**Background**

Offices, workshops and homes with dry winter air need moisture added in the room itself, where there is no air duct. Heating and ventilation installers want a wall-hung electric steam humidifier with its own fan, which boils tap water and spreads the steam into the room. About 1,500 are needed a year.

The maker is a general appliance firm. It has machining, welding, cutting, forming, casting, moulding, finishing and electronics assembly in house or nearby, and buys catalogue parts freely.

**Goals**

- Give at least 2.5 kg of steam an hour on 230 V single phase, drawing no more than 12 A.
- Work on demand from a separate humidistat, on tap water from soft to hard.
- Let the user switch it, drain it and see its state with the cabinet shut.
- Discard at least half of the water it holds on command.
- Let a fitter take out whatever gathers scale from the front, with the cabinet on the wall.

**Constraints**

- Size with wall fixings: at most 300 mm wide, 260 mm deep and 580 mm high. Empty mass: at most 15 kg.
- It hangs on two 6 mm wall screws 162 mm apart.
- Water comes by a G3/4 hose at 1 to 4.8 bar and 5 to 30 °C. Waste leaves by 1/2 in copper tube, 15.9 mm outside.
- At least 20 mm of open air must part the supply outlet from water that has stood in the unit.
- Waste water must not exceed 60 °C.
- Condensate must reach the drain, not the floor or live parts.
- Heating must not run unless air is moving. Boiling dry must cut the heat independently of the controller, until someone resets it by hand.
- The shut front must take a 60 N push by hand anywhere without a lasting bend.

---

**Heat and water**

I start with the power. Heating a kilogram of water from 5 °C and boiling it takes 4.19 × 95 + 2,257 = 2,655 kJ, so 2.5 kg/h needs 1.84 kW. I choose 2.3 kW: 10.0 A, plus 0.1 A for a 20 W fan. That leaves about 450 W for losses.

Electrodes in the water would be simple, but their current follows the water's minerals, and the brief asks for soft water too. I take an immersed, sheathed element. Hard water favours a low surface load. A single hoop of 8 mm sheath at 70 mm radius has 111 cm² and would run at 21 W/cm². A coil of 6.5 turns at 30 mm radius has about 308 cm², or 7.5 W/cm².

The coil hangs from the lid of a stainless chamber, 162 mm inside and 180 mm high. A float inside would gather scale, so I sense the level in a separate tube, on the low copper header that feeds the chamber. Two 4 mm probes hang there. The long one ends 7.8 mm above the coil and permits heating; the short one ends 20 mm higher and stops the filling. The water between them is 20 mm × 20,600 mm² = 0.41 litre.

Supply water falls 22 mm from a spout into an open cup on the riser. The chamber is open to the room through the steam line, so it sees 0.02 bar at most, or 41 N on the lid. Three over-centre latches therefore serve the gasket, not the pressure. They squeeze a hollow 7 mm silicone cord to 5.5 mm, which is 21%.

**Getting rid of hot, hard water**

A drain valve at the lowest point would empty the chamber fully. But scale flakes can hold its seat open, and alone it releases water near boiling. I use a siphon with a 13.9 mm bore and no moving part. Its crest starts to spill 15 mm above the short probe. To drain, the controller opens the fill valve. The level must rise 29 mm to fill the crest's bore, about 0.62 litre, or 15 s at 2.5 l/min. The valve then stays open so that cold water joins the hot in the header.

The price is that the siphon stops when air enters the chamber's port. About 0.5 litre stays, and without power or water it can't start at all. A fitter would then open the union on 2.2 litres of hot water, so a capped drain cock is soldered into the riser, just below the chamber's port. It is to be opened only when the water has cooled, and lets all but 0.2 litre run into the pan.

**Steam into the room**

The fan module goes on top. With the fan at the bottom, steam would have to be led downwards and condensate would fill the lowest bend. Above the chamber, most of the line drains back by itself, through a small tube into the riser below the water line.

The steam runs through 34.9 mm stainless tube to a manifold with four 14 mm holes. Their 616 mm² passes 3.1 kg/h at about 2.3 m/s. A 120 mm axial fan blows a ring of air with a still hub behind the middle holes. A cross-flow fan with a 180 mm wheel gives a flat stream wider than the 80 mm row, and its frame is only 79 mm high.

A stainless drip tray closes the room under the manifold. Its hose ends 18 mm down inside the pan's drain stub. A pitot tube in the outlet leads to a 12 Pa air switch. I estimate 80 m³/h and 22 Pa at the tube, both still to be measured.

**A cabinet that opens forwards**

Lifting the chamber out would need its own height again above it, where the steam line is. So it slides forwards off a 30 mm stand, over the pan's 8.5 mm front lip. First the fitter unplugs the heater, frees the cut-out's leads, undoes one union, slackens two hose clamps and pushes the 44 mm steam hose up its 46 mm down tube.

The cover is one piece: front, sides and top. It rests on the fan shell's side rails and, by two pins of its own, in slots of the back panel; a quarter-turn lock holds it. The cam overlaps the pan's lip by 5.5 mm. The control tray and fan shell stand 0.5 mm behind the cover's front, so a push there soon reaches the chassis.

The board lies on a tray above the chamber. Its mains half is under a clear polycarbonate guard, and a partition parts the supply terminals, at the left rear, from the chamber. A 115 °C manual-reset cut-out on the lid feeds the coils of both the heater relay and a safety relay.

I allow 13.7 kg empty and 70 N on the chamber for water, scale and handling: 204 N in all. With the weight about 115 mm from the wall and 509 mm between upper and lower screws, the upper pair is pulled outwards by only 204 × 115 / 509 = 46 N.

**Making 1,500 a year**

The cabinet is 1.21 mm steel, with brackets of 1.52 mm, a control tray of 2 mm, and one inside bend radius of 1.6 mm. The cover has 1,456 vent holes and the back panel 31 slots, so both are turret punched; the other metal sheets are laser cut. Chassis and cover are powder coated after welding. The fan shells are galvanised steel, the rear one 2 mm thick.

Chamber and lid are spun, because drawing dies are hard to justify at this number. Spinning asks for rounded corners, and for holes made afterwards. Straight tubes are sawn from stock. The siphon is bent at 28 mm radius with straight ends. The grille is moulded in polypropylene with 0.6° of draft and has room to grow in length when hot. The coupling is turned.

I buy the element, fan, fill valve, drain cock, air switch, cut-out, lock, latches, solder fittings, small hoses and fasteners.

**Order of assembly**

The back, pan, partition and tray are welded and coated. Glands, terminals and fill valve follow, then the plumbing, soldered in a jig and set on studs. Next come the chamber stand, the board and its guard.

The first elbow is welded to the manifold before the drip tray, whose rear wall would hide that seam from the torch. The rear fan shell goes onto the back panel; the rest of the fan module is built on the bench and screwed to it. The chamber, with its lid latched, slides in last, then the probes and heater plug. The cover closes it.

**Against the brief**

- Steam: 3.1 kg/h on 5 °C water before losses. The 2.5 kg/h isn't shown yet: heat losses, the element's tolerance and reheating after a drain must fit within the 450 W left, and have to be worked out and measured. Current: 10.1 A plus the controls' small draw, against 12 A. Met by calculation.
- Humidistat: met, by its own pair of terminals. Water from soft to hard: met for heating, which doesn't depend on minerals; the probes need a test on very soft water.
- Controls with the cabinet shut: met, with two keys and six lamps.
- Discarding half the water: about 78% by level, but priming is to be tested.
- Removal from the front: partly met. Chamber, element and probes come out; the soldered pipework, where scale can also settle, stays in. A union in the siphon's falling leg, above the pan, must let it come out too; its path has to be worked out. Opening the chamber's union spills about 0.3 litre into the pan, unless the drain cock has let it out first.
- Size: 268 × 232 × 526 mm over the side screws, lock and brackets. Met. Mass: 13.7 kg estimated, to be weighed.
- Wall screws: met, with 6.6 mm slots at 162 mm.
- Inlet and both drains: met, with a G3/4 thread and 15.9 mm copper tube. Filling at 1 and 4.8 bar is to be tested.
- Air gap: 22 mm. Met, provided that the soldering jig holds the spout's height within 2 mm.
- Waste at 60 °C: I estimate 57 °C on a 15 °C supply but 65 °C at 30 °C. Missed on warm supplies, and dependent on the controller keeping the valve open. The controller must stop the heat and hold the drain until a sensor on the chamber reads 60 °C. By then 2.2 litres must lose 2.2 × 4.19 × 40 = 369 kJ, which takes over an hour at a guessed 80 W. The sensor's place and a way to shorten that wait have to be worked out, and the wait measured.
- Condensate: led to the drain; to be tested.
- Heat only with moving air: missed with the outlet covered, when the fan builds up to 45 Pa and holds the 12 Pa switch closed. A switch that senses air speed must replace it. Its type, place and setting have to be worked out and tested in the real flow, since the 80 m³/h is an estimate.
- Boiling dry: the independent, hand-reset cut-out is there. On the lid it is meant to guard against fire, but it may trip too late to save the element. A place nearer the coil, or a second cut-out on the element's sheath, must be worked out before release and proved by boiling dry.
- 60 N push: met by calculation at the top of the control window. The tray's face is weakest at its row of holes, where in 1.21 mm sheet 60 N × 43 mm over a 12.2 mm³ section would give 211 MPa. Plain steel may yield at 140 MPa, reached at about 40 N. The tray's 2 mm sheet brings that down to 211 × (1.21 / 2)² = 77 MPa. The rear fan shell would also be doubtful in 1.21 mm, perhaps from 40 N. Strength in bending grows with the square of the thickness, so at 2 mm I expect 40 × (2 / 1.21)² = 109 N; the shell is still to be tested. Below the tray and to its right the need is still open: the cover there, with its vent field and free bottom edge, is 1.21 mm sheet, and the pan's lip is 8.4 mm behind. Their bending has to be calculated, and a stiffener added if they would yield.

The model doesn't have the siphon's union, the chamber's temperature sensor or the air-speed switch yet. All three hold up its release, and so do the cut-out's place and the cover's strength below the fan shell.

design.py (build123d, millimetres) builds the pieces and their assembly, and ends with product, the parts list, where each made piece names the folder of its shop programs. Its other words: bodies: what moves as one, the first standing still; joins: how the copies of a body hold; joints: a tree, each at 0 in the pose drawn; after: joints that move first; holds_by: the pair that keeps a setting, or hand, or load; stops: copies that meet at the end of a range; followers: pushed along until they touch; cables: drawn only; order: each copy with the way it comes from, and how far; show: about six seconds of the product at work; stands: false if it is held, hung or bolted down; mounted: what a wall, door or bench holds; comes_out: pulls right out; pushed: stays until it is moved on; carries: the load of its use; yearly: how many are made in a year; spec: the ratings, loads, sizes and flows of such a product. Part 1 of 3:

FILE: design.py
"""Wall-hung electric steam humidifier with fan module: 230 V, 2.3 kW, 3 kg of steam an hour."""
from itertools import pairwise
from math import cos, radians, sin, tan

from build123d import *


UP, DOWN, LEFT, RIGHT, FRONT, REAR = (0, 0, 1), (0, 0, -1), (-1, 0, 0), (1, 0, 0), (0, -1, 0), (0, 1, 0)
SIDES = (-1, 1)
CUT = Mode.SUBTRACT
BASE = (Align.CENTER, Align.CENTER, Align.MIN)


def at(x, y, z, axis=UP):
    """A seat: its origin lies on a face, its z axis points out of it."""
    return Plane((x, y, z), z_dir=axis).location


def behind(seat, depth):
    """The same seat from the other side of a wall."""
    return seat * Pos(0, 0, -depth) * Rot(180, 0, 0)


# Sheet metal: 18 and 16 gauge, one inside radius
T, THICK, STIFF, R = 1.21, 1.52, 2, 1.6  # STIFF: electronics tray and rear fan shell, which take a push on the front
BEND = R + T
SEAM, COAT, NEST = 0.2, 0.1, 0.3  # NEST: play on each side of one folded channel in another
CLEAR = {3: 3.4, 4: 4.5}
CLINCH = {3: (4.2, 6.3, 1.5), 4: (5.4, 7.9, 2)}  # shank, body, height

# Cover; the wall is y = 0
WIDTH, DEPTH, HEIGHT = 267, 229, 500
COVER_X, COVER_REAR, SKIRT_R = WIDTH / 2, -19, 10
STEAM_WINDOW, STEAM_WINDOW_Z = (112, 75), 441.5
PANEL_WINDOW, PANEL_X, PANEL_Z, WINDOW_R = (74, 52), -72, 332, 3
VENT_D, VENT_PITCH = 3, (5.25, 4.55)
FRONT_VENT, FRONT_VENT_Z = (14, 56), 158
SIDE_VENT, SIDE_VENT_Y, SIDE_VENT_Z = (28, 12), -137, 328
LOCK_Z, LOCK_D, LOCK_FLATS, LOCK_LENGTH, CAM_REACH, CAM_SQUARE = 42, 19, 16, 12, 17, 7
CAM_WIDTH, HEAVY, CAM_WASHER, CAM_PLAY = 16, 2.66, 1, 1.2  # 12 gauge
PIN_D, PIN_Y, PIN_Z, PIN_PLAY, LEAD_IN = 5, -25, 382, 0.5, 7  # the cover's pins run in under the fan shells, then carry its rear

# Chassis
BACK_X, BACK_DEPTH, BOTTOM, TOP = COVER_X - T - 1.5, 36, 22, 497
INNER_X, FLOOR = BACK_X - T, BOTTOM + T
SLOT, SLOT_Y, SLOT_Z, SLOT_PITCH, SLOTS = (18, 2.5), -15.5, 132, 5.5, 31
KEYHOLE_PITCH, KEYHOLE_Z, KEYHOLE_D, KEYHOLE_DROP, WALL_SCREW = 162, TOP + 21, 12.5, 8, 6.6
BRACKET_X, BRACKET_HEIGHT, BRACKET_SLANT, BRACKET_FOOT = 99, 29, 13, 17
LOWER_X, LOWER_HOLE_Z = 55, 9  # lower bracket
PAN_FRONT, PAN_LIP, PAN_FRONT_LIP = LOCK_LENGTH - DEPTH - CAM_PLAY - T, 25, 8.5
WALL_X, WALL_KNEE, WALL_WING, TAB = -100, -62, 26, 16  # partition
TRAY_X, TRAY_Z, TRAY_TOP, FACE_Y = (-121, -25), 298, 366, -DEPTH + T + 0.5
TRAY_EAR_Y = -95
BRACKET_SCREWS = [at(s * KEYHOLE_PITCH / 2, -10, TOP + THICK) for s in SIDES]
SIDE_SCREWS = [at(s * BACK_X, -11, 404, (s, 0, 0)) for s in SIDES]
SHELL_STUDS = [at(s * 112, 0, 478, FRONT) for s in SIDES]
GUIDE_PINS = [at(s * (COVER_X - T), PIN_Y, PIN_Z, (-s, 0, 0)) for s in SIDES]
LOCK = Plane((0, -DEPTH, LOCK_Z), x_dir=RIGHT, z_dir=FRONT).location

# Fan module
FAN_Y, FAN_Z, FAN_X, FAN_FRONT, FAN_REAR, WHEEL_D, WHEEL_LENGTH, BLADES = -128, 452, 95, -170, -90, 60, 180, 24
CELL, CELLS, BAR, FRAME, GRILLE_DEPTH, GRILLE_PLAY, DRAFT = 19, (10, 4), 1.8, 2.1, 16, 0.6, 0.6
GRILLE = tuple(n * CELL - BAR + 2 * FRAME for n in CELLS)
GRILLE_RIB, RIB_PLAY, GRILLE_END_PLAY = (3, 1.5, 6), 0.25, 1.5  # a rib holds the grille's middle, and both ends have room to grow when hot
FAN_TOP, FAN_BOTTOM = FAN_Z + 39.5, FAN_Z - 39.5
LIP_Y, CARRIER_REAR = FAN_FRONT - GRILLE_DEPTH - GRILLE_PLAY - T, -80
SHELL_X, SHELL_BOTTOM, SHELL_WINDOW, NOTCH_D = INNER_X - NEST, 383, [size + 6 for size in STEAM_WINDOW], 40
FRONT_SHELL_X = SHELL_X - STIFF + T  # both shells are flush inside, where they hold the carrier
CARRIER_X, WING_X = SHELL_X - STIFF - NEST, GRILLE[0] / 2 - 4
SHELL_SCREWS = [at(s * x, FAN_Y + dy, FAN_Z + dz, (s, 0, 0)) for dy, x in ((-25, FRONT_SHELL_X), (25, SHELL_X)) for s in SIDES for dz in (-25, 25)]
FAN_SCREWS = [at(s * 80, FAN_Y + dy, FAN_TOP + T) for s in SIDES for dy in (-30, 25)]
SUPPORT_SCREWS = [at(s * 60, FAN_FRONT + 8, FAN_BOTTOM - T, DOWN) for s in SIDES]
SWITCH_X, SWITCH_Z, SWITCH_PITCH, SWITCH_D, PORT_Y = -50, 440, 68, 50, -18
SWITCH_STUDS = [at(SWITCH_X, -T, SWITCH_Z + s * SWITCH_PITCH / 2, FRONT) for s in SIDES]
PITOT_D, PITOT_WALL, PITOT_X, PITOT_Z, PITOT_TAIL, PITOT_NOSE = 4.8, 0.8, -104, 483.5, -62, -198
PITOT_TIP = Vector(-(CELLS[0] - 3) * CELL / 2, LIP_Y - 1, FAN_Z + CELL / 2)

# Steam line: 35 mm (1-3/8 in) stainless tube
STEAM_D, STEAM_WALL, ELBOW_R, STUB_LENGTH, DOWN_TUBE = 34.925, 1.2, 35, 30, 46
MANIFOLD_X, MANIFOLD_Y, MANIFOLD_Z = (-125, 72), -207, 412
JET_D, JET_PITCH, JETS, JET_ANGLE = 14, 22, 4, 56
JET_AXIS = Vector(0, -cos(radians(JET_ANGLE)), sin(radians(JET_ANGLE)))
JET_SEATS = [at(*Vector((i - (JETS - 1) / 2) * JET_PITCH, 0, 0) + JET_AXIS * STEAM_D / 2, JET_AXIS) for i in range(JETS)]
TROUGH_X, TROUGH_Z, SADDLE = (-123, 66), SHELL_BOTTOM + T, 15.5  # drip tray under the manifold
TROUGH_STUDS = [at(x, MANIFOLD_Y, TROUGH_Z, DOWN) for x in (-70, 30)]
TROUGH_DRAIN = at(54, MANIFOLD_Y, TROUGH_Z + T, DOWN)

# Chamber
POT_X, POT_Y, POT_R, POT_HEIGHT, POT_T, POT_CORNER, RIM_R, RIM_BEND = -20, -122, 81, 180, 0.91, 6, 91, 2
STAND_X, STAND_Y, STAND_HEIGHT, STAND_FOOT = 50, (-65, 55), 30, 18
LID_SINK, LID_LIP, LID_PLAY = 12, 6, 0.5
GASKET, GASKET_BORE, GASKET_SEAT = 7, 4, 5.5  # the hollow cord asks about 90 N of each latch
STAND = Pos(POT_X, POT_Y, FLOOR)
STAND_STUDS = [STAND * Pos(s * (STAND_X + STAND_FOOT - 7), 0, 0) for s in SIDES]
POT = STAND * Pos(0, 0, STAND_HEIGHT)
LID = POT * Pos(0, 0, POT_HEIGHT + GASKET_SEAT - LID_SINK)
OUTLET = (45, 25)
COIL_R, COIL_PITCH, COIL_TURNS, COIL_DROP, SHEATH_D = 30, 12, 6.5, 129, 8
BUSH_D, SHOULDER_D, COLLAR_D, WASHER_SEAT = 14, 18, 28, 1.6
LEGS = [(s * COIL_PITCH * COIL_TURNS / 2, -s * COIL_R) for s in SIDES]
CUTOUT_PITCH = 39.7  # flange of a 3/4 in disc thermostat
LID_STUDS = [LID * Pos(x, y, POT_T) for x, y in ((0, -CUTOUT_PITCH / 2), (0, CUTOUT_PITCH / 2), (5, -55))]
LATCH_R, LATCH_Z, LATCH_WIDTH, LATCH_SCREW, LATCH_BASE = 88, POT_HEIGHT - 27, 40, 12, 1.2
LATCH_ANGLES = (60, 180, 300)
LATCHES = [POT * Rot(0, 0, a) * Pos(LATCH_R, 0, LATCH_Z) for a in LATCH_ANGLES]
LATCH_SCREWS = [latch * at(LATCH_BASE, s * LATCH_SCREW, 0, RIGHT) for latch in LATCHES for s in SIDES]
LEVER_PIN, HOOK_PIN = (8, 0, 0), (8, 0, -16)  # the hook pulls 2.6 mm past the lever's pin, which keeps it shut
LEVER_SWING, HOOK_WIDTH, HOOK_T, NOSE_D, HOOK_PLAY = 90, 15, 2.5, 3, 1.6
DIMPLE, DIMPLE_D, DIMPLE_DEPTH = Rot(0, 0, LATCH_ANGLES[0]) * Pos(70, 0, POT_T), 6.35, 0.3  # lines up with the latch nearest the coupling
G_HALF, G_PITCH, G_THREE_QUARTER = 20.955, 1.814, 26.441  # ISO 228 threads: union, water inlet
NECK_D, COUPLING_BORE, COUPLING_LENGTH, COUPLING_THREAD, COUPLING_CHAMFER, COUPLING_END = 18, 14, 18, 9, 1.2, 97.5
PORT_Z, PORT_ANGLE = 17, 8
PORT = Rot(0, 0, PORT_ANGLE) * Plane((0, 0, PORT_Z), x_dir=DOWN, z_dir=RIGHT).location  # on the chamber's axis, z along the coupling

# Link from the manifold to the lid
LINK_Z = MANIFOLD_Z - 2 * ELBOW_R
LINK_FROM, LINK_TO = Vector(MANIFOLD_X[1] + ELBOW_R, MANIFOLD_Y, LINK_Z), Vector(POT_X + OUTLET[0], POT_Y + OUTLET[1], LINK_Z)
LINK_WAY, LINK_LENGTH = (LINK_TO - LINK_FROM).normalized(), (LINK_TO - LINK_FROM).length - 2 * ELBOW_R
LINK = Plane(LINK_FROM + LINK_WAY * ELBOW_R, x_dir=DOWN, z_dir=LINK_WAY).location
DRIP_D, DRIP_WALL, DRIP_AT, DRIP_LENGTH = 6.35, 0.9, 10, 20
DRIP = LINK * at(STEAM_D / 2 - STEAM_WALL, 0, DRIP_AT, RIGHT)
HOSE_LAP, HOSE_LENGTH, HOSE_D, HOSE_WALL = 20, 44, 42, 3.75
HOSE_Z = LID.position.Z + STUB_LENGTH - HOSE_LAP  # the hose is shorter than the down tube: pushed up, it frees the chamber

# Water side: 1/2 in copper tube and solder fittings with the cups of ASME B16.22
PIPE_D, PIPE_WALL, SOCKET_STOP, SOCKET_DEPTH, NIPPLE, DRAIN_STUB = 15.875, 1, 9.5, 12.7, 32, 23
HEADER_X, HEADER_Z, HEADER_STEP = 111, 36, NIPPLE + 2 * SOCKET_STOP
SENSOR_Y, RISER_Y, UNION_Y, SIPHON_Y = (POT_Y + (HEADER_X - POT_X) * tan(radians(PORT_ANGLE)) + i * HEADER_STEP for i in (-2, -1, 0, 1))
BRANCH_Z = HEADER_Z + SOCKET_STOP
UNION = POT * PORT * Pos(0, 0, COUPLING_END + WASHER_SEAT)
RISER_LENGTH, SIPHON_R, SIPHON_RISE, SIPHON_FALL = 145, 28, 108, 151
SENSOR_D, SENSOR_WALL, SENSOR_LENGTH, CUP_SEAT, CUP_HEIGHT = 28.575, 1.2, 135, 14, 37
SENSOR_Z = BRANCH_Z + NIPPLE + CUP_SEAT
CAP_Z, CAP_WALL, CAP_SKIRT, CAP_BOSS = SENSOR_Z + SENSOR_LENGTH, 2, 10, 14
PROBE_D, PROBE_X, PROBE_THREAD, PROBE_ABOVE, LONG_PROBE, SHORT_PROBE, NUT_HEIGHT = 4, 6.5, 33, 12, 99, 79, 3.2
PROBES = [Pos(HEADER_X + s * PROBE_X, SENSOR_Y, CAP_Z) for s in SIDES]
PROBE_LUGS = [seat * Pos(0, 0, CAP_WALL + NUT_HEIGHT) * Rot(0, 0, 90) for seat in PROBES]
FEET = [Pos(HEADER_X, y + (HEADER_STEP - THICK) / 2, FLOOR) for y in (SENSOR_Y, UNION_Y)]
FOOT_STUD, FOOT_TAB = (-23, 11), 18
FOOT_STUDS = [foot * Pos(FOOT_STUD) for foot in FEET]
VALVE_X, VALVE_Y, VALVE_THREAD, VALVE_HEIGHT, VALVE_FLANGE, VALVE_CORNER, VALVE_PITCH = 88, -24, 20, 62, (60, 36), 14, 44
VALVE = Pos(VALVE_X, VALVE_Y, FLOOR + WASHER_SEAT)
VALVE_SCREWS = [at(VALVE_X + s * VALVE_PITCH / 2, VALVE_Y, BOTTOM, DOWN) for s in SIDES]
SPOUT_D, SPOUT_WALL, SPOUT_R, SPOUT_LEG, SPOUT_ARM, AIR_BREAK, FILL_HOSE_D = 9.525, 1, 7, 30, 15, 22, 14
SPOUT_TIP = Vector(HEADER_X, RISER_Y, BRANCH_Z + RISER_LENGTH + CUP_HEIGHT + AIR_BREAK)
SPOUT_WAY = Vector(VALVE_X - HEADER_X, VALVE_Y - RISER_Y).normalized()
SPOUT_END = SPOUT_TIP + (0, 0, SPOUT_LEG + SPOUT_R) + SPOUT_WAY * (SPOUT_R + SPOUT_ARM)
STAY_Z, STAY_HEIGHT, STAY_REACH = BRANCH_Z + RISER_LENGTH - 24, 91, 28
RETURN_WAY = Vector(DRIP.position.X - HEADER_X, DRIP.position.Y - RISER_Y)  # from the riser to a point under the link's nipple
RETURN_Z, RETURN_ROOT, RETURN_R, RETURN_RISE, DRIP_HOSE_D, DRIP_HOSE_WALL, DRIP_LAP = 50, 6, 12.7, 33, 9, 1.5, 14
COCK_Z = 17  # on the riser, just below the chamber's port
RISER = Plane((HEADER_X, RISER_Y, BRANCH_Z), x_dir=RETURN_WAY, z_dir=UP).location
RETURN_TOP = RISER * Pos(RETURN_WAY.length, 0, RETURN_Z + RETURN_RISE)
PAN_DRAIN, SIPHON_DRAIN = at(85, -200, FLOOR), at(HEADER_X - 2 * SIPHON_R, SIPHON_Y, FLOOR)
EYE_D, EYE_WEB, EYE_Z, DRIP_DIP = 9.5, 3.5, 200, 18  # the drip hose runs through an eye, and dips into the pan's drain
EYE_WAY = Vector(PAN_DRAIN.position.X - HEADER_X, PAN_DRAIN.position.Y - SENSOR_Y)  # from the sensor tube to that drain
DRAIN_GROMMET_D, GROMMET_D, GLAND_D = 20, 14, 16

# Electrics
BOARD_SIZE, BOARD_T, STANDOFF = (80, 192), 1.6, 12
BOARD = Pos(PANEL_X, FACE_Y + 2.3, TRAY_Z + STANDOFF)  # origin: middle of the front edge
BOARD_HOLES = [(s * 35, y) for s in SIDES for y in (19, 90, 184)]
BOARD_SCREWS = [BOARD * Pos(x, y, BOARD_T) for x, y in BOARD_HOLES]
TERMINALS = {"mains": (15.24, 186, 180, 10.16), "fan": (-33, 150, -90, 7.5), "alarm": (-33.5, 68, -90, 5.08),  # pin 1, turn, pitch
             "humidistat": (-33.5, 46, -90, 5.08), "sensors": (35, 50, 90, 2.54), "air": (35, 72, 90, 2.54)}
LAMP_X, LAMP_Z, LAMP_D = (-27, -20.6, -3.2, 3.2, 20.6, 27), 3, 3  # alarm, power, fill, steam, drain, fan
KEY_X, KEY_Y, KEY_Z, KEY_SIZE, KEY_TRAVEL = (-11.9, 11.9), 5.5, 4, 7, 0.25  # power, drain: pins and axis of a PTS645VL83 switch
TRAY_PLAY, OVERLAY_PLAY = 1.4, 0.4  # round lamps and keys; the overlay is lined up on them by hand
OVERLAY, FILM, GUARD_T, GUARD_Z, GUARD_Y = (80, 57), 0.25, 1, 346, (-122, -7)
LAMPS = [BOARD * Pos(x, 0, BOARD_T) for x in LAMP_X]
KEYS = [BOARD * Pos(x, 0, BOARD_T) for x in KEY_X]
GUARD_X = (TRAY_X[0] - R - STIFF, TRAY_X[1] - STIFF)
GUARD_SCREWS = [*[at(GUARD_X[1] - GUARD_T, y, 358, LEFT) for y in (-107, -45)], at(GUARD_X[0] - GUARD_T, TRAY_EAR_Y, TRAY_Z + 10, LEFT)]
SOCKET, SOCKET_D = at(TRAY_X[1], -190, 345, RIGHT), 20
BLOCK = Plane((WALL_X - T, -48, 215), x_dir=UP, z_dir=LEFT).location
EARTH_STUD = Plane((WALL_X - T, -48, 110), x_dir=UP, z_dir=LEFT).location
TRAY_STUD = Plane((-112, -105, TRAY_Z), x_dir=FRONT, z_dir=DOWN).location
COVER_STUD = Plane((T - COVER_X, -160, 270), x_dir=DOWN, z_dir=RIGHT).location
EARTH_LUGS = [EARTH_STUD * Rot(0, 0, 180), EARTH_STUD * Pos(0, 0, 4.5), LID_STUDS[2], TRAY_STUD, COVER_STUD]
MAINS_GLAND, CONTROL_GLAND = GLANDS = [at(-114, y, BOTTOM, DOWN) for y in (-48, -19)]
FLOOR_GROMMET, WALL_GROMMET = GROMMETS = [at(-111, -17, TRAY_Z + STIFF), at(TRAY_X[1], -140, 340, RIGHT)]
RING_T, STAR_T = 0.8, 0.5


def block(x, y, z, mode=Mode.ADD):
    """A box between two values on each axis."""
    with Locations(tuple(sum(span) / 2 for span in (x, y, z))):
        Box(*(abs(b - a) for a, b in (x, y, z)), mode=mode)


def rod(d, z0, z1, seat=Pos(), mode=Mode.ADD):
    with Locations(seat * Pos(0, 0, (z0 + z1) / 2)):
        Cylinder(d / 2, abs(z1 - z0), mode=mode)


def pierce(seats, d, reach=4):
    with Locations(*seats):
        Cylinder(d / 2, 2 * reach, mode=CUT)


def window(plane, centre, size, radius):
    with BuildSketch(plane) as opening:
        with Locations(centre):
            RectangleRounded(*size, radius)
    extrude(opening.sketch, 3, both=True, mode=CUT)


def section(plane, line, t, radii):
    """A folded sheet seen on edge: the metal lies to the left of the line."""
    line = [Vector(p) for p in line]
    normals = [(b - a).normalized().rotate(Axis.Z, 90) for a, b in pairwise(line)]
    other = [p + (m + n) * t / (1 + m.dot(n)) for p, m, n in zip(line, normals[:1] + normals, normals + normals[-1:])]
    with BuildSketch(plane) as sheet:
        with BuildLine():
            Polyline(*line, *other[::-1], close=True)
        make_face()
        for p, q, (m, n), r in zip(line[1:], other[1:], pairwise(normals), radii):
            inside, outside = (q, p) if m.cross(n).Z > 0 else (p, q)
            fillet(sheet.vertices().sort_by_distance(inside)[0], r)
            fillet(sheet.vertices().sort_by_distance(outside)[0], r + t)
    return sheet.sketch


ACROSS = {"x": Plane.YZ, "y": Plane.ZX, "z": Plane.XY}


def folded(axis, span, *line, t=T, r=R):
    """Folded sheet that runs along an axis; the line is in (y, z), (z, x) or (x, y)."""
    plane = ACROSS[axis].offset(span[0])
    extrude(section(plane, line, t, [r] * len(line)), span[1] - span[0], dir=plane.z_dir)


def turned(*outline):
    """A body of revolution about z from its (radius, z) corners."""
    with BuildSketch(Plane.XZ) as half:
        with BuildLine():
            Polyline(*outline, close=True)
        make_face()
    revolve(half.sketch, Axis.Z)


def hexagon(across, z0, z1, mode=Mode.ADD):
    with BuildSketch(Plane.XY.offset(z0)) as flats:
        RegularPolygon(across / 2, 6, major_radius=False)
    extrude(flats.sketch, z1 - z0, mode=mode)


def double_d(d, flats, plane):
    with BuildSketch(plane) as outline:
        Circle(d / 2)
        Rectangle(flats, d, mode=Mode.INTERSECT)
    return outline.sketch


def tube(d, wall, length):
    with BuildPart() as part:
        Cylinder(d / 2, length, align=BASE)
        Hole(d / 2 - wall)
    return part.part


def bent_tube(d, wall, radius, *corners):
    """Tube or hose along straights and bends of one radius."""
    corners = [Vector(c) for c in corners]
    with BuildPart() as part:
        with BuildLine() as path:
            end = corners[0]
            for a, b, c in zip(corners, corners[1:], corners[2:]):
                come, go = (b - a).normalized(), (c - b).normalized()
                if (b - come * radius - end).length > 0.001:
                    Line(end, b - come * radius)
                end = b + go * radius
                TangentArc(b - come * radius, end, tangent=come)
            if (corners[-1] - end).length > 0.001:
                Line(end, corners[-1])
        with BuildSketch(Plane(corners[0], z_dir=corners[1] - corners[0])):
            Circle(d / 2)
            Circle(d / 2 - wall, mode=CUT)
        sweep(path=path.wire())
    return part.part


def vent(plane, counts):
    """A field of staggered holes about the plane's origin, through the sheet behind it."""
    (nx, ny), (px, py) = counts, VENT_PITCH
    outline = Wire.make_rect((nx + 1) * px, (ny + 1) * py)
    holes = [Wire.make_circle(VENT_D / 2, Plane(((i - j % 2 / 2 - nx / 2 + 0.75) * px, (j - (ny - 1) / 2) * py, 0)))
             for i in range(nx) for j in range(ny)]
    extrude(plane * Face(outline), T, dir=-plane.z_dir, mode=CUT)
    return Solid.extrude(plane * Face(outline, holes), plane.z_dir * -T)


def panel_holes(plane, z, play):
    """Openings for the six lamps and two keys; z is the board's top face on the plane."""
    pierce([plane.location * Pos(x, z + LAMP_Z) for x in LAMP_X], LAMP_D + play, 3)
    for x in KEY_X:
        window(plane, (x, z + KEY_Z), (KEY_SIZE + play, KEY_SIZE + play), 1)

# ---------------------------------------------------------------- Cabinet

def make_cover():
    x, inside = COVER_X, COVER_X - T - SEAM
    front = Plane.XZ.offset(DEPTH)
    with BuildPart() as cover:
        folded("z", (0, HEIGHT - BEND), (-x, COVER_REAR), (-x, -DEPTH), (x, -DEPTH), (x, COVER_REAR))
        folded("x", (BEND - x, x - BEND), (COVER_REAR, HEIGHT), (-DEPTH, HEIGHT), (-DEPTH, HEIGHT - 10))
        block((-inside, inside), (BEND - DEPTH, COVER_REAR), (HEIGHT - T, HEIGHT))  # both top seams are welded and dressed; drawn open
        for s in SIDES:
            block((s * x, s * (x - T)), (BEND - DEPTH, COVER_REAR), (HEIGHT - BEND, HEIGHT))
        fillet(cover.edges().filter_by(Axis.X).group_by(Axis.Y)[-1].group_by(Axis.Z)[0], SKIRT_R)
        window(front, (0, STEAM_WINDOW_Z), STEAM_WINDOW, WINDOW_R)
        window(front, (PANEL_X, PANEL_Z), PANEL_WINDOW, WINDOW_R)
        extrude(double_d(LOCK_D + 0.3, LOCK_FLATS + 0.3, Plane(LOCK)), -T, mode=CUT)
        fields = [vent(front.shift_origin((PANEL_X, -DEPTH, FRONT_VENT_Z)), FRONT_VENT)]
        for s in SIDES:
            fields.append(vent(Plane((s * x, SIDE_VENT_Y, SIDE_VENT_Z), x_dir=(0, s, 0), z_dir=(s, 0, 0)), SIDE_VENT))
        add(fields)
    return cover.part

def make_back_panel():
    x = BACK_X
    with BuildPart() as back:
        folded("z", (BOTTOM, TOP - BEND), (x, -BACK_DEPTH), (x, 0), (-x, 0), (-x, -BACK_DEPTH))
        folded("x", (BEND - x, x - BEND), (0, TOP - 10), (0, TOP), (-BACK_DEPTH, TOP))
        block((-x, x), (-BEND, -BACK_DEPTH), (TOP - T, TOP))
        for s in SIDES:
            block((s * x, s * INNER_X), (-BEND, -BACK_DEPTH), (TOP - BEND, TOP - T - SEAM))
        with BuildSketch(Plane.YZ):  # guides for the cover's pins
            with Locations((-BACK_DEPTH, PIN_Z + PIN_PLAY / 2)):
                SlotCenterPoint((0, 0), (BACK_DEPTH + PIN_Y, 0), PIN_D + PIN_PLAY)
                Rectangle(LEAD_IN, LEAD_IN, rotation=45)
        extrude(amount=x, both=True, mode=CUT)
        with BuildSketch(Plane.YZ.offset(-x)):
            with Locations((SLOT_Y, SLOT_Z)), GridLocations(0, SLOT_PITCH, 1, SLOTS):
                SlotOverall(*SLOT)
        extrude(amount=T, mode=CUT)
        pierce(BRACKET_SCREWS, CLINCH[4][0])
        pierce(SIDE_SCREWS, CLEAR[4])
        pierce(SHELL_STUDS, 4)
    return back.part


def make_upper_bracket():
    x, top = BRACKET_X, TOP + BRACKET_HEIGHT
    with BuildPart() as bracket:
        folded("x", (-x, x), (-BRACKET_FOOT, TOP), (0, TOP), (0, TOP + 4), t=THICK)
        with BuildSketch(Plane.XZ) as plate:
            Polygon((-x, TOP + 4), (x, TOP + 4), (x - BRACKET_SLANT, top), (BRACKET_SLANT - x, top), align=None)
            fillet(plate.vertices().group_by(Axis.Y)[-1], 5)
            with Locations(*[(s * KEYHOLE_PITCH / 2, KEYHOLE_Z) for s in SIDES]):  # for 6 mm wall screws
                with Locations((0, -KEYHOLE_DROP / 2)):
                    SlotCenterToCenter(KEYHOLE_DROP, WALL_SCREW, rotation=90, mode=CUT)
        extrude(amount=THICK)
        pierce([at(s * KEYHOLE_PITCH / 2, 0, KEYHOLE_Z - KEYHOLE_DROP, FRONT) for s in SIDES], KEYHOLE_D)
        pierce(BRACKET_SCREWS, CLEAR[4])
    return bracket.part


def make_lower_bracket():
    with BuildPart() as bracket:
        folded("x", (-LOWER_X, LOWER_X), (0, 0), (0, BOTTOM), (-BRACKET_FOOT, BOTTOM), t=THICK)
        fillet(bracket.edges().filter_by(Axis.Y).group_by(Axis.Z)[0], SKIRT_R)
        pierce([at(0, 0, LOWER_HOLE_Z, FRONT)], WALL_SCREW)
    return bracket.part


def make_base_pan():
    x, lip, low = INNER_X, BOTTOM + PAN_LIP, BOTTOM + PAN_FRONT_LIP
    with BuildPart() as pan:
        folded("y", (PAN_FRONT + BEND, -T - BEND), (lip, x), (BOTTOM, x), (BOTTOM, -x), (lip, -x))
        folded("x", (BEND - x, x - BEND), (PAN_FRONT, low), (PAN_FRONT, BOTTOM), (-T, BOTTOM), (-T, lip))
        block((T - x, x - T), (PAN_FRONT, PAN_FRONT + T), (BOTTOM + BEND, low))  # the four corners are welded shut; drawn open
        block((T - x, x - T), (-T, -2 * T), (BOTTOM + BEND, lip))
        for s in SIDES:
            block((s * x, s * (x - T)), (PAN_FRONT + T + SEAM, -BEND), (BOTTOM + BEND, lip))
        pierce([VALVE], G_THREE_QUARTER + 1)
        pierce(VALVE_SCREWS, CLEAR[4])
        pierce([PAN_DRAIN], 16)
        pierce([SIPHON_DRAIN], DRAIN_GROMMET_D)
        pierce(GLANDS, GLAND_D + 0.3)
    return pan.part


def make_partition():
    with BuildPart() as wall:
        folded("z", (FLOOR + BEND, TRAY_Z - BEND), (WALL_X + TAB, -T), (WALL_X - T, -T), (WALL_X - T, WALL_KNEE),
               (WALL_X - T - WALL_WING, WALL_KNEE - WALL_WING))
        folded("y", (WALL_KNEE + 6, -20), (FLOOR, WALL_X + TAB), (FLOOR, WALL_X - T), (TRAY_Z, WALL_X - T), (TRAY_Z, WALL_X + TAB))
        block((WALL_X - 5, WALL_X + TAB), (0, -6), (BOTTOM, BOTTOM + PAN_LIP + 2), CUT)
        pierce([BLOCK], CLINCH[3][0])
    return wall.part


def make_tray():
    (left, right), rear, t, bend = TRAY_X, -T, STIFF, R + STIFF
    with BuildPart() as tray:
        folded("x", (left, right - bend), (FACE_Y, TRAY_TOP), (FACE_Y, TRAY_Z), (rear, TRAY_Z), (rear, TRAY_Z + TAB), t=t)
        folded("y", (FACE_Y + bend, rear - bend), (TRAY_TOP, right), (TRAY_Z, right), (TRAY_Z, left), t=t)
        folded("z", (TRAY_Z + 2 * bend, TRAY_TOP), (right + TAB, rear), (right - t, rear), (right - t, rear - 10), t=t)
        folded("y", (TRAY_EAR_Y - 10, TRAY_EAR_Y + 10), (TRAY_Z, left + 5), (TRAY_Z, left - bend), (TRAY_Z + TAB, left - bend), t=t)
        panel_holes(Plane.XZ.offset(-FACE_Y).shift_origin((PANEL_X, FACE_Y, 0)), BOARD.position.Z + BOARD_T, TRAY_PLAY)
        pierce([seat * Pos(0, 0, -STANDOFF) for seat in BOARD_SCREWS], CLINCH[3][0])
        pierce(GUARD_SCREWS, CLINCH[3][0])
        pierce(GROMMETS, GROMMET_D)
        pierce([SOCKET], SOCKET_D + 0.3)
    return tray.part


def make_overlay():
    with BuildPart() as overlay:
        with BuildSketch():
            RectangleRounded(*OVERLAY, WINDOW_R)
        extrude(amount=FILM)
        panel_holes(Plane.XY, BOARD.position.Z + BOARD_T - PANEL_Z, OVERLAY_PLAY)
    return overlay.part


def make_guard():
    """A hood over the mains side, screwed on both sides; its front flap reaches down before the relays and the fuse."""
    (left, right), (front, rear) = GUARD_X, GUARD_Y
    bend, step = R + GUARD_T, PANEL_X + 14
    with BuildPart() as guard:
        folded("y", (front + bend, rear), (TRAY_TOP, right), (GUARD_Z, right), (GUARD_Z, left), (TRAY_Z + 4, left), t=GUARD_T)
        folded("x", (left + 6, right - 6), (front + 10, GUARD_Z + GUARD_T), (front, GUARD_Z + GUARD_T), (front, TRAY_Z + 19), t=GUARD_T)
        block((left, step), (front, front + GUARD_T), (TRAY_Z, GUARD_Z - 8), CUT)  # over the supply module and the heater leads
        pierce(GUARD_SCREWS, CLEAR[3])
    return guard.part


def make_board():
    with BuildPart() as board:
        with BuildSketch():
            Rectangle(*BOARD_SIZE, align=(Align.CENTER, Align.MIN))
            with Locations(*BOARD_HOLES):
                Circle(3.2 / 2, mode=CUT)
        extrude(amount=BOARD_T)
    return board.part


def make_cam():
    with BuildPart() as cam:
        with BuildSketch():
            with Locations((0, (CAM_WIDTH / 2 - CAM_REACH) / 2)):
                SlotCenterToCenter(CAM_REACH - CAM_WIDTH / 2, CAM_WIDTH, rotation=90)
            Rectangle(CAM_SQUARE + 0.2, CAM_SQUARE + 0.2, mode=CUT)
        extrude(amount=HEAVY)
    return cam.part


# ---------------------------------------------------------------- Fan module

def make_rear_shell():
    x, end = SHELL_X, FAN_Y + SEAM
    with BuildPart() as shell:
        folded("z", (SHELL_BOTTOM + BEND, TOP - 8), (x, end), (x, -T), (-x, -T), (-x, end), t=STIFF)
        pierce([at(0, FAN_Y, FAN_Z, RIGHT)], NOTCH_D, x)
        pierce(SHELL_SCREWS[4:], CLEAR[3])
        pierce(SIDE_SCREWS, CLINCH[4][0])
        pierce(SHELL_STUDS, CLEAR[4])
        pierce(SWITCH_STUDS, 4)
    return shell.part


def make_front_shell():
    x, end = FRONT_SHELL_X, FAN_Y - SEAM
    with BuildPart() as shell:
        folded("z", (SHELL_BOTTOM + BEND, HEIGHT - 3), (-x, end), (-x, FACE_Y), (x, FACE_Y), (x, end))
        folded("x", (-85, 85), (FACE_Y, SHELL_BOTTOM + 10), (FACE_Y, SHELL_BOTTOM), (LIP_Y, SHELL_BOTTOM))
        for s in SIDES:  # rails that carry the cover's front
            block((s * x, s * (x - T)), (FACE_Y + 8, end), (HEIGHT - 3, HEIGHT - T - COAT))
        window(Plane.XZ.offset(-FACE_Y), (0, STEAM_WINDOW_Z), SHELL_WINDOW, WINDOW_R)
        pierce([at(0, FAN_Y, FAN_Z, RIGHT)], NOTCH_D, x)
        pierce(SHELL_SCREWS[:4], CLEAR[3])
        pierce(TROUGH_STUDS, CLEAR[4] + 1)
        pierce([TROUGH_DRAIN], DRIP_D + 5)
    return shell.part


def make_fan_carrier():
    """Its top roofs the outlet room, and its two wings hold the grille and shut that room off from the fan's intake."""
    x, top = CARRIER_X, FAN_TOP + T
    with BuildPart() as carrier:
        folded("y", (LIP_Y + BEND, CARRIER_REAR - BEND), (FAN_BOTTOM, -x), (top, -x), (top, x), (FAN_BOTTOM, x))
        folded("x", (BEND - x, x - BEND), (CARRIER_REAR, top - TAB), (CARRIER_REAR, top), (FACE_Y + T + NEST, top))
        for line in (((-x, LIP_Y + 10), (-x, LIP_Y), (-WING_X, LIP_Y)), ((WING_X, LIP_Y), (x, LIP_Y), (x, LIP_Y + 10))):
            folded("z", (FAN_BOTTOM, top - BEND - T), *line)
        pierce([at(0, FAN_Y, FAN_Z, RIGHT)], NOTCH_D, x)
        pierce(SHELL_SCREWS, CLINCH[3][0])
        pierce(FAN_SCREWS, CLEAR[4])
        pierce([at(PITOT_X, y, PITOT_Z, FRONT) for y in (LIP_Y, CARRIER_REAR)], PITOT_D + 0.1)
    return carrier.part


def make_grille_support():
    x, z, rear = GRILLE[0] / 2 + GRILLE_END_PLAY + T, FAN_BOTTOM - T, FAN_FRONT + 15
    with BuildPart() as support:
        folded("x", (1 - WING_X, WING_X - 1), (LIP_Y, z + 10), (LIP_Y, z), (rear, z))
        folded("y", (LIP_Y + BEND, rear), (z + 10, x), (z, x), (z, -x), (z + 10, -x))
        pierce(SUPPORT_SCREWS, CLEAR[4])
        width, _, length = GRILLE_RIB
        window(Plane.XY.offset(z), (0, FAN_FRONT - length / 2), (width + 2 * RIB_PLAY, length + 2 * GRILLE_END_PLAY), 0.5)
    return support.part


def make_grille():
    with BuildPart() as grille:
        with BuildSketch():
            RectangleRounded(*GRILLE, 2)
        extrude(amount=GRILLE_DEPTH, taper=DRAFT)
        fillet(grille.edges().group_by(Axis.Z)[-1], 1.3)
        with BuildSketch():
            with GridLocations(CELL, CELL, *CELLS):
                RectangleRounded(CELL - BAR, CELL - BAR, BAR / 3)
        extrude(amount=GRILLE_DEPTH, taper=-DRAFT, mode=CUT)
        width, height, length = GRILLE_RIB
        with BuildSketch():  # sits in the support's slot
            with Locations((0, -GRILLE[1] / 2)):
                Rectangle(width, 2 * height)
        extrude(amount=length, taper=DRAFT)
    return grille.part


def pitot_corners():
    bow = (PITOT_TIP - (PITOT_X, PITOT_TIP.Y, PITOT_Z)).length / 2
    return bow, [(PITOT_X, PITOT_TAIL, PITOT_Z), (PITOT_X, PITOT_NOSE - bow, PITOT_Z), (PITOT_TIP.X, PITOT_NOSE - bow, PITOT_TIP.Z), PITOT_TIP]


def make_pitot_tube():
    bow, corners = pitot_corners()
    return bent_tube(PITOT_D, PITOT_WALL, bow, *corners)


def make_manifold():
    with BuildPart() as manifold:
        rod(STEAM_D, *MANIFOLD_X, at(0, 0, 0, RIGHT))
        rod(STEAM_D - 2 * STEAM_WALL, *MANIFOLD_X, at(0, 0, 0, RIGHT), CUT)
        pierce(JET_SEATS, JET_D, 6)
    return manifold.part


def make_manifold_cap():
    with BuildPart() as cap:
        Cylinder(STEAM_D / 2, THICK, align=BASE)
    return cap.part


def make_drip_tray():
    """The outlet room's floor. Its ends are the manifold's saddles; its corners are welded shut, and drawn open."""
    (left, right), front, rear, z = TROUGH_X, FACE_Y + T, LIP_Y + T, TROUGH_Z
    sill, top = STEAM_WINDOW_Z - SHELL_WINDOW[1] / 2, FAN_BOTTOM - T - NEST
    with BuildPart() as tray:
        folded("x", (left + BEND, right - BEND), (front, sill), (front, z), (rear, z), (rear, top))
        folded("y", (front + BEND, rear - BEND), (z + SADDLE, right), (z, right), (z, left), (z + SADDLE, left))
        block((-CARRIER_X, CARRIER_X), (LIP_Y, rear), (z + BEND + T, top))
        pierce([at(0, MANIFOLD_Y, MANIFOLD_Z, RIGHT)], STEAM_D, CARRIER_X)
        pierce([TROUGH_DRAIN], DRIP_D + 0.15)
    return tray.part


def make_link_tube():
    with BuildPart() as link:
        add(tube(STEAM_D, STEAM_WALL, LINK_LENGTH))
        pierce([at(STEAM_D / 2, 0, DRIP_AT, RIGHT)], 6.4)
    return link.part


def make_steam_stub():
    return tube(STEAM_D, STEAM_WALL, STUB_LENGTH)


def make_down_tube():
    return tube(STEAM_D, STEAM_WALL, DOWN_TUBE)


def make_drip_nipple():
    return tube(DRIP_D, DRIP_WALL, DRIP_LENGTH)


def make_steam_hose():
    return tube(HOSE_D, HOSE_WALL, HOSE_LENGTH)


# ---------------------------------------------------------------- Chamber

def make_chamber_stand():
    """Keeps the hot chamber off the pan and above the header and the pan's lip; it slides in against the upturned stop."""
    x, foot, stop = STAND_X, STAND_X + STAND_FOOT, POT_R + POT_T + 0.5 + T
    with BuildPart() as stand:
        folded("y", STAND_Y, (T, -foot), (T, -x), (STAND_HEIGHT, -x), (STAND_HEIGHT, x), (T, x), (T, foot))
        folded("x", (-20, 20), (0, STAND_HEIGHT - T), (stop, STAND_HEIGHT - T), (stop, STAND_HEIGHT + TAB))
        pierce([STAND.inverse() * seat for seat in STAND_STUDS], CLEAR[4] + 1)
    return stand.part


def make_chamber():
    r, rim = POT_R + POT_T, POT_HEIGHT - POT_T
    with BuildPart() as chamber:
        revolve(section(Plane.XZ, [(0, 0), (r, 0), (r, rim), (RIM_R, rim)], POT_T, (POT_CORNER, RIM_BEND)), Axis.Z)
        pierce([PORT * Pos(0, 0, POT_R)], NECK_D)
    return chamber.part


def make_lid():
    r = POT_R - LID_PLAY
    with BuildPart() as lid:
        revolve(section(Plane.XZ, [(0, 0), (r, 0), (r, LID_SINK), (RIM_R, LID_SINK), (RIM_R, LID_SINK + LID_LIP)], POT_T, [RIM_BEND] * 3), Axis.Z)
        rod(DIMPLE_D, -DIMPLE_DEPTH, 0, DIMPLE, CUT)
        pierce([Pos(OUTLET)], 35)
        pierce([Pos(leg) for leg in LEGS], BUSH_D + 0.5)
    return lid.part


def make_element_gasket():
    return tube(COLLAR_D, (COLLAR_D - SHOULDER_D) / 2, 2)


def make_coupling():
    start, r = COUPLING_LENGTH - COUPLING_THREAD, G_HALF / 2
    with BuildPart() as coupling:
        turned((0, 0), (NECK_D / 2, 0), (NECK_D / 2, start), (r, start), (r, COUPLING_LENGTH - COUPLING_CHAMFER),
               (r - COUPLING_CHAMFER, COUPLING_LENGTH), (0, COUPLING_LENGTH))
        Hole(COUPLING_BORE / 2)
    return coupling.part

def make_latch_plate():
    y = LATCH_WIDTH / 2
    foot = ((POT_R + POT_T) ** 2 - (y - THICK) ** 2) ** 0.5 - LATCH_R
    with BuildPart() as plate:
        folded("z", (-7, 7), (foot, -y), (0, -y), (0, y), (foot, y), t=THICK)
        pierce([at(0, s * LATCH_SCREW, 0, RIGHT) for s in SIDES], CLEAR[3], 2)
    return plate.part


# ---------------------------------------------------------------- Water side

def make_nipple():
    return tube(PIPE_D, PIPE_WALL, NIPPLE)


def make_drain_stub():
    return tube(PIPE_D, PIPE_WALL, DRAIN_STUB)


def make_riser():
    with BuildPart() as riser:
        add(tube(PIPE_D, PIPE_WALL, RISER_LENGTH))
        pierce([at(PIPE_D / 2, 0, z, RIGHT) for z in (COCK_Z, RETURN_Z)], 6.4)
    return riser.part


def make_return_stub():
    """Leads the condensate into the riser below the water line, which keeps the steam in."""
    x = RETURN_WAY.length
    return bent_tube(DRIP_D, DRIP_WALL, RETURN_R, (RETURN_ROOT, 0, 0), (x, 0, 0), (x, 0, RETURN_RISE))


def make_drain_cock():
    """Empties the chamber by hand when there is no power or water; drawn shut, with its cap on."""
    with BuildPart() as cock:
        rod(DRIP_D, 0, 10)
        rod(12, 9, 21)
        rod(9, 21, 29)  # capped outlet
        rod(5, 0, 11, at(0, 0, 15, FRONT))
        block((-6, 6), (-11, -13), (13.5, 16.5))  # handle
        rod(DRIP_D - 2 * DRIP_WALL, 0, 12, mode=CUT)
    return cock.part


def make_sensor_tube():
    return tube(SENSOR_D, SENSOR_WALL, SENSOR_LENGTH)


def make_siphon():
    """Overfilling primes it. The header lies well below the chamber, so it draws until air enters the chamber's own port.
    The fill valve stays open while it draws: the cold water joins the hot in the header, and the drain runs at about 60 C."""
    crest, span = SIPHON_RISE + SIPHON_R, 2 * SIPHON_R
    return bent_tube(PIPE_D, PIPE_WALL, SIPHON_R, (0, 0, 0), (0, 0, crest), (0, span, crest), (0, span, SIPHON_RISE - SIPHON_FALL))

def make_spout_stay():
    with BuildPart() as stay:
        folded("y", (-13, 13), (0, 13), (0, -STAY_REACH), (STAY_HEIGHT, -STAY_REACH), (STAY_HEIGHT, 13), t=HEAVY, r=HEAVY)
        pierce([Pos()], 16)
        pierce([Pos(0, 0, STAY_HEIGHT)], 9.6)
    return stay.part


def make_hose_guide():
    """Soldered round the sensor tube; its eye keeps the drip hose plumb over the pan's drain and out of the chamber's way."""
    reach = EYE_WAY.length
    with BuildPart() as guide:
        with BuildSketch():
            Circle(SENSOR_D / 2 + EYE_WEB)
            with Locations((reach / 2, 0)):
                SlotCenterToCenter(reach, EYE_D + 2 * EYE_WEB)
        extrude(amount=HEAVY)
        pierce([Pos()], 28.7)
        pierce([Pos(reach, 0)], EYE_D)
    return guide.part


def make_header_foot():
    (x, y), z = FOOT_STUD, HEADER_Z - FLOOR
    with BuildPart() as foot:
        folded("x", (x - FOOT_TAB / 2, x + FOOT_TAB / 2), (0, z + 13), (0, 0), (y + 7, 0), t=THICK)
        block((x, 13), (0, THICK), (R + THICK, z + 13))
        pierce([at(0, 0, z, FRONT)], 16)
        pierce([Pos(FOOT_STUD)], CLEAR[4] + 1)
    return foot.part


def make_valve_gasket():
    with BuildPart() as gasket:
        with BuildSketch():
            RectangleRounded(*VALVE_FLANGE, VALVE_CORNER)
            Circle(G_THREE_QUARTER / 2 + 0.1, mode=CUT)
            with GridLocations(VALVE_PITCH, 0, 2, 1):
                Circle(4.2 / 2, mode=CUT)
        extrude(amount=2)
    return gasket.part


def make_probe_cap():
    with BuildPart() as cap:
        with BuildSketch(Plane.XY.offset(CAP_WALL)):
            Circle(SENSOR_D / 2 + CAP_WALL - 0.2)
        extrude(amount=-CAP_WALL - CAP_SKIRT, taper=-1)
        fillet(cap.edges().group_by(Axis.Z)[-1], 1.5)
        with BuildSketch():
            Circle(SENSOR_D / 2 - 0.1)
        extrude(amount=-CAP_SKIRT, taper=-0.6, mode=CUT)  # the tube's end seats in the sharp corner
        with BuildSketch():  # bosses, which keep the probes plumb
            with GridLocations(2 * PROBE_X, 0, 2, 1):
                Circle(4.2)
        extrude(amount=-CAP_BOSS, taper=1)
        with BuildSketch(Plane.XY.offset(CAP_WALL)):
            with GridLocations(2 * PROBE_X, 0, 2, 1):
                Circle(PROBE_D / 2 + 0.05)
        extrude(amount=-CAP_WALL - CAP_BOSS, taper=-0.6, mode=CUT)
        pierce([Pos(0, -9)], 2.5)  # breather
    return cap.part


def make_probe(length):
    with BuildPart() as probe:
        rod(PROBE_D, PROBE_ABOVE - length, PROBE_ABOVE)
        chamfer(probe.edges().filter_by(GeomType.CIRCLE), 0.5)
    return probe.part


def make_long_probe():
    return make_probe(LONG_PROBE)


def make_short_probe():
    return make_probe(SHORT_PROBE)


# ---------------------------------------------------------------- Bought units

def make_lock_body():
    with BuildPart() as body:
        turned((0, 0), (12, 0), (12, 1), (9.5, 2.5), (0, 2.5))
        extrude(double_d(LOCK_D, LOCK_FLATS, Plane.XY), -LOCK_LENGTH + 0.2)
        Hole(6.05)
        rod(15.2, 1, 3, mode=CUT)
    return body.part


def make_lock_plug():
    with BuildPart() as plug:
        rod(15, 1, 2.8)
        rod(12, -LOCK_LENGTH, 1)
        block(*[(-CAM_SQUARE / 2, CAM_SQUARE / 2)] * 2, (-LOCK_LENGTH, -LOCK_LENGTH - HEAVY + 0.3))
        block((-1, 1), (-4, 4), (-4, 3), CUT)  # keyway
        rod(4, -LOCK_LENGTH - HEAVY, -LOCK_LENGTH + 6.5, mode=CUT)
    return plug.part


def make_lid_gasket():
    r = POT_R - LID_PLAY + GASKET / 2
    with BuildPart() as ring:
        Torus(r, GASKET / 2)
        Torus(r, GASKET_BORE / 2, mode=CUT)
    return ring.part


def make_latch_base():
    with BuildPart() as base:
        block((0, LATCH_BASE), (-16, 16), (-7, 7))
        block((0, LATCH_BASE), (-6, 6), (-26, 0))
        block((0, LEVER_PIN[0]), (-4, 4), (-3, 3))
        rod(6, -4, 4, at(*LEVER_PIN, REAR))
        rod(3, -6, 6, at(*LEVER_PIN, REAR))
        pierce([at(0, s * LATCH_SCREW, 0, RIGHT) for s in SIDES], CLEAR[3])
    return base.part


def make_latch_lever():
    with BuildPart() as lever:
        block((4.5, 14), (-6, 6), (-22, 0))
        block((12, 14), (-6, 6), (-35, -22))
        block((LATCH_BASE, 6), (-6, 6), (-22, -19))  # heel
        rod(8, -6, 6, at(*LEVER_PIN, REAR))
        block((LEVER_PIN[0], 12), (-6, 6), (0, LEVER_PIN[0] - LATCH_BASE))  # toe, which meets the base when open
        block((0, 15), (-4.2, 4.2), (-6, 7), CUT)
        pierce([at(*LEVER_PIN, REAR), at(*HOOK_PIN, REAR)], 3.1, 7)
    return lever.part


def make_latch_hook():
    """Its nose seats on the lid's flat rim, against the lip; its cranked back stops on the lip's outside, so it can't overshoot."""
    x, y, back = HOOK_PIN[0], HOOK_WIDTH / 2, RIM_R + HOOK_PLAY - LATCH_R
    rim = POT_HEIGHT + GASKET_SEAT - LATCH_Z
    nose, top = Vector(((RIM_R - POT_T - RIM_BEND) ** 2 - y ** 2) ** 0.5 - 0.6 - LATCH_R, 0, rim + POT_T + NOSE_D / 2), rim + LID_LIP + 2
    with BuildPart() as hook:
        folded("y", (-y, y), (8, x), (15, x), (23, back), (top, back), (top, nose.X + HOOK_T / 2), (nose.Z, nose.X + HOOK_T / 2), t=HOOK_T)
        rod(NOSE_D, -y, y, at(*nose, REAR))
        for s in SIDES:
            block((x - 3, x + 3), (s * 6.2, s * y), (HOOK_PIN[2] - 3, 14))
        rod(3, -7, 7, at(*HOOK_PIN, REAR))
    return hook.part


def make_element():
    coil = Plane((LEGS[0][0], 0, -COIL_DROP), x_dir=REAR, z_dir=RIGHT)
    with BuildPart() as element:
        for leg in LEGS:
            rod(COLLAR_D, -WASHER_SEAT - 4, -WASHER_SEAT, Pos(leg))
            rod(SHOULDER_D, -WASHER_SEAT, 0, Pos(leg))  # drawn tight on the bare lid: earths the sheath and sets the gasket's squeeze
            rod(BUSH_D, 0, 11, Pos(leg))
            rod(SHEATH_D, 11, 22, Pos(leg))
            rod(3.5, 22, 34, Pos(leg))
        with BuildLine() as path:
            turns = coil * Helix(COIL_PITCH, COIL_PITCH * COIL_TURNS, COIL_R, lefthand=True, mode=Mode.PRIVATE)
            Spline((*LEGS[0], -4), turns @ 0, tangents=(DOWN, turns % 0))
            add(turns)
            Spline(turns @ 1, (*LEGS[1], -4), tangents=(turns % 1, UP))
        with BuildSketch(Plane((*LEGS[0], -4))):
            Circle(SHEATH_D / 2)
        sweep(path=path.wire())
    return element.part


def make_boot():
    with BuildPart() as boot:
        turned((SHEATH_D / 2 - 0.3, 0), (6.5, 0), (6.5, 12), (3.5, 32), (1.5, 32), (2.5, 22), (SHEATH_D / 2 - 0.3, 10.5))
    return boot.part


def make_cutout():
    with BuildPart() as cutout:
        with BuildSketch():
            SlotCenterToCenter(CUTOUT_PITCH, 12, rotation=90)
            Circle(11)
        extrude(amount=RING_T)
        rod(18, 0, 14)
        rod(4, 14, 19)  # reset button
        for s in SIDES:
            block((s * 6.2, s * 7), (-3, 3), (14, 23))
        pierce([Pos(0, s * CUTOUT_PITCH / 2) for s in SIDES], 4.3)
    return cutout.part


def make_fan_frame():  # earthed through its screws and toothed washers; the scroll is drawn solid
    top, bottom, front, rear = FAN_TOP - FAN_Z, FAN_BOTTOM - FAN_Z, FAN_FRONT - FAN_Y, FAN_REAR - FAN_Y
    axis = at(0, 0, 0, RIGHT)
    with BuildPart() as frame:
        with BuildSketch(Plane.YZ):  # scroll and cut-off tongue
            Polygon((front, top), (front, top - 6.5), (-10, top - 6.5), (10, top - 6.5), (rear - 2, 12), (rear - 2, -15), (rear, -15), (rear, top), align=None)
            Circle(WHEEL_D / 2 + 3, mode=CUT)
            Polygon((front, bottom), (front + 15, bottom), (front + 15, bottom + 7), (front + 9, -14), (front, -14), align=None)
        extrude(amount=FAN_X, both=True)
        for s in SIDES:
            block((s * FAN_X, s * (FAN_X - 2)), (front, rear), (bottom, top))
        for z in range(-7, 30, 8):  # finger guard
            rod(1.6, -FAN_X, FAN_X, at(0, front + 1, z, RIGHT))
        rod(56, FAN_X, FAN_X + 26, axis)  # motor
        rod(24, -FAN_X - 8, -FAN_X, axis)  # bearing
        rod(6.1, -FAN_X - 6, FAN_X + 20, axis, CUT)
        pierce([Pos(0, -FAN_Y, -FAN_Z) * seat for seat in FAN_SCREWS + SUPPORT_SCREWS], 4, 9)
    return frame.part


def make_fan_wheel():
    half = WHEEL_LENGTH / 2
    with BuildPart() as wheel:
        with BuildSketch():
            with PolarLocations(WHEEL_D / 2 - 4, BLADES):
                Rectangle(8, 0.8, rotation=35)
        extrude(amount=half, both=True)
        for z in (-half, 0, half):
            rod(WHEEL_D, z - 0.6, z + 0.6)
        rod(6, -FAN_X - 5.8, -half)
        rod(6, half, FAN_X + 19.8)
    return wheel.part


def make_air_switch():
    with BuildPart() as switch:
        block((-10, 10), (0, -1), (-SWITCH_PITCH / 2 - 6, SWITCH_PITCH / 2 + 6))
        rod(SWITCH_D, 0, 24, at(0, 0, 0, FRONT))
        block((-12, 12), (-24, -34), (-10, 10))
        for s in SIDES:
            block((s * 5, s * 5.8), (-26, -32), (-10, -19))
        port = at(0, PORT_Y + T + STIFF, 0, LEFT)
        rod(PITOT_D, 0, SWITCH_D / 2 + 12, port)
        rod(PITOT_D - 2 * PITOT_WALL, SWITCH_D / 2, SWITCH_D, port, CUT)
        pierce([at(0, 0, s * SWITCH_PITCH / 2, FRONT) for s in SIDES], CLEAR[4])
    return switch.part


def make_fill_valve():
    with BuildPart() as valve:
        with BuildSketch():
            RectangleRounded(*VALVE_FLANGE, VALVE_CORNER)
        extrude(amount=12)
        pierce([Pos(s * VALVE_PITCH / 2, 0) for s in SIDES], 4, 10.5)  # blind, with threaded inserts
        rod(G_THREE_QUARTER, -VALVE_THREAD, 0)  # G3/4 inlet for the supply hose
        rod(22, 12, 42)
        rod(SPOUT_D, 42, VALVE_HEIGHT)
        block((-40, -8), (-13, 13), (16, 40))  # coil
        for s in SIDES:
            block((-37, -31), (s * 5, s * 5.8), (40, 49))
        rod(20, -VALVE_THREAD, -3, mode=CUT)
        Hole(3)  # shut without current; drawn open, without seat and plunger
    return valve.part


def make_fitting(*ways):
    """A solder fitting with a socket along each way."""
    end = SOCKET_STOP + SOCKET_DEPTH
    with BuildPart() as fitting:
        Sphere(PIPE_D / 2 + 1.2)
        for way in ways:
            rod(PIPE_D + 2, 0, end, at(0, 0, 0, way))
        Sphere(PIPE_D / 2 - 0.8, mode=CUT)
        for way in ways:
            rod(PIPE_D - 2 * PIPE_WALL, 0, end, at(0, 0, 0, way), CUT)
            rod(PIPE_D + 0.1, SOCKET_STOP, end, at(0, 0, 0, way), CUT)
    return fitting.part
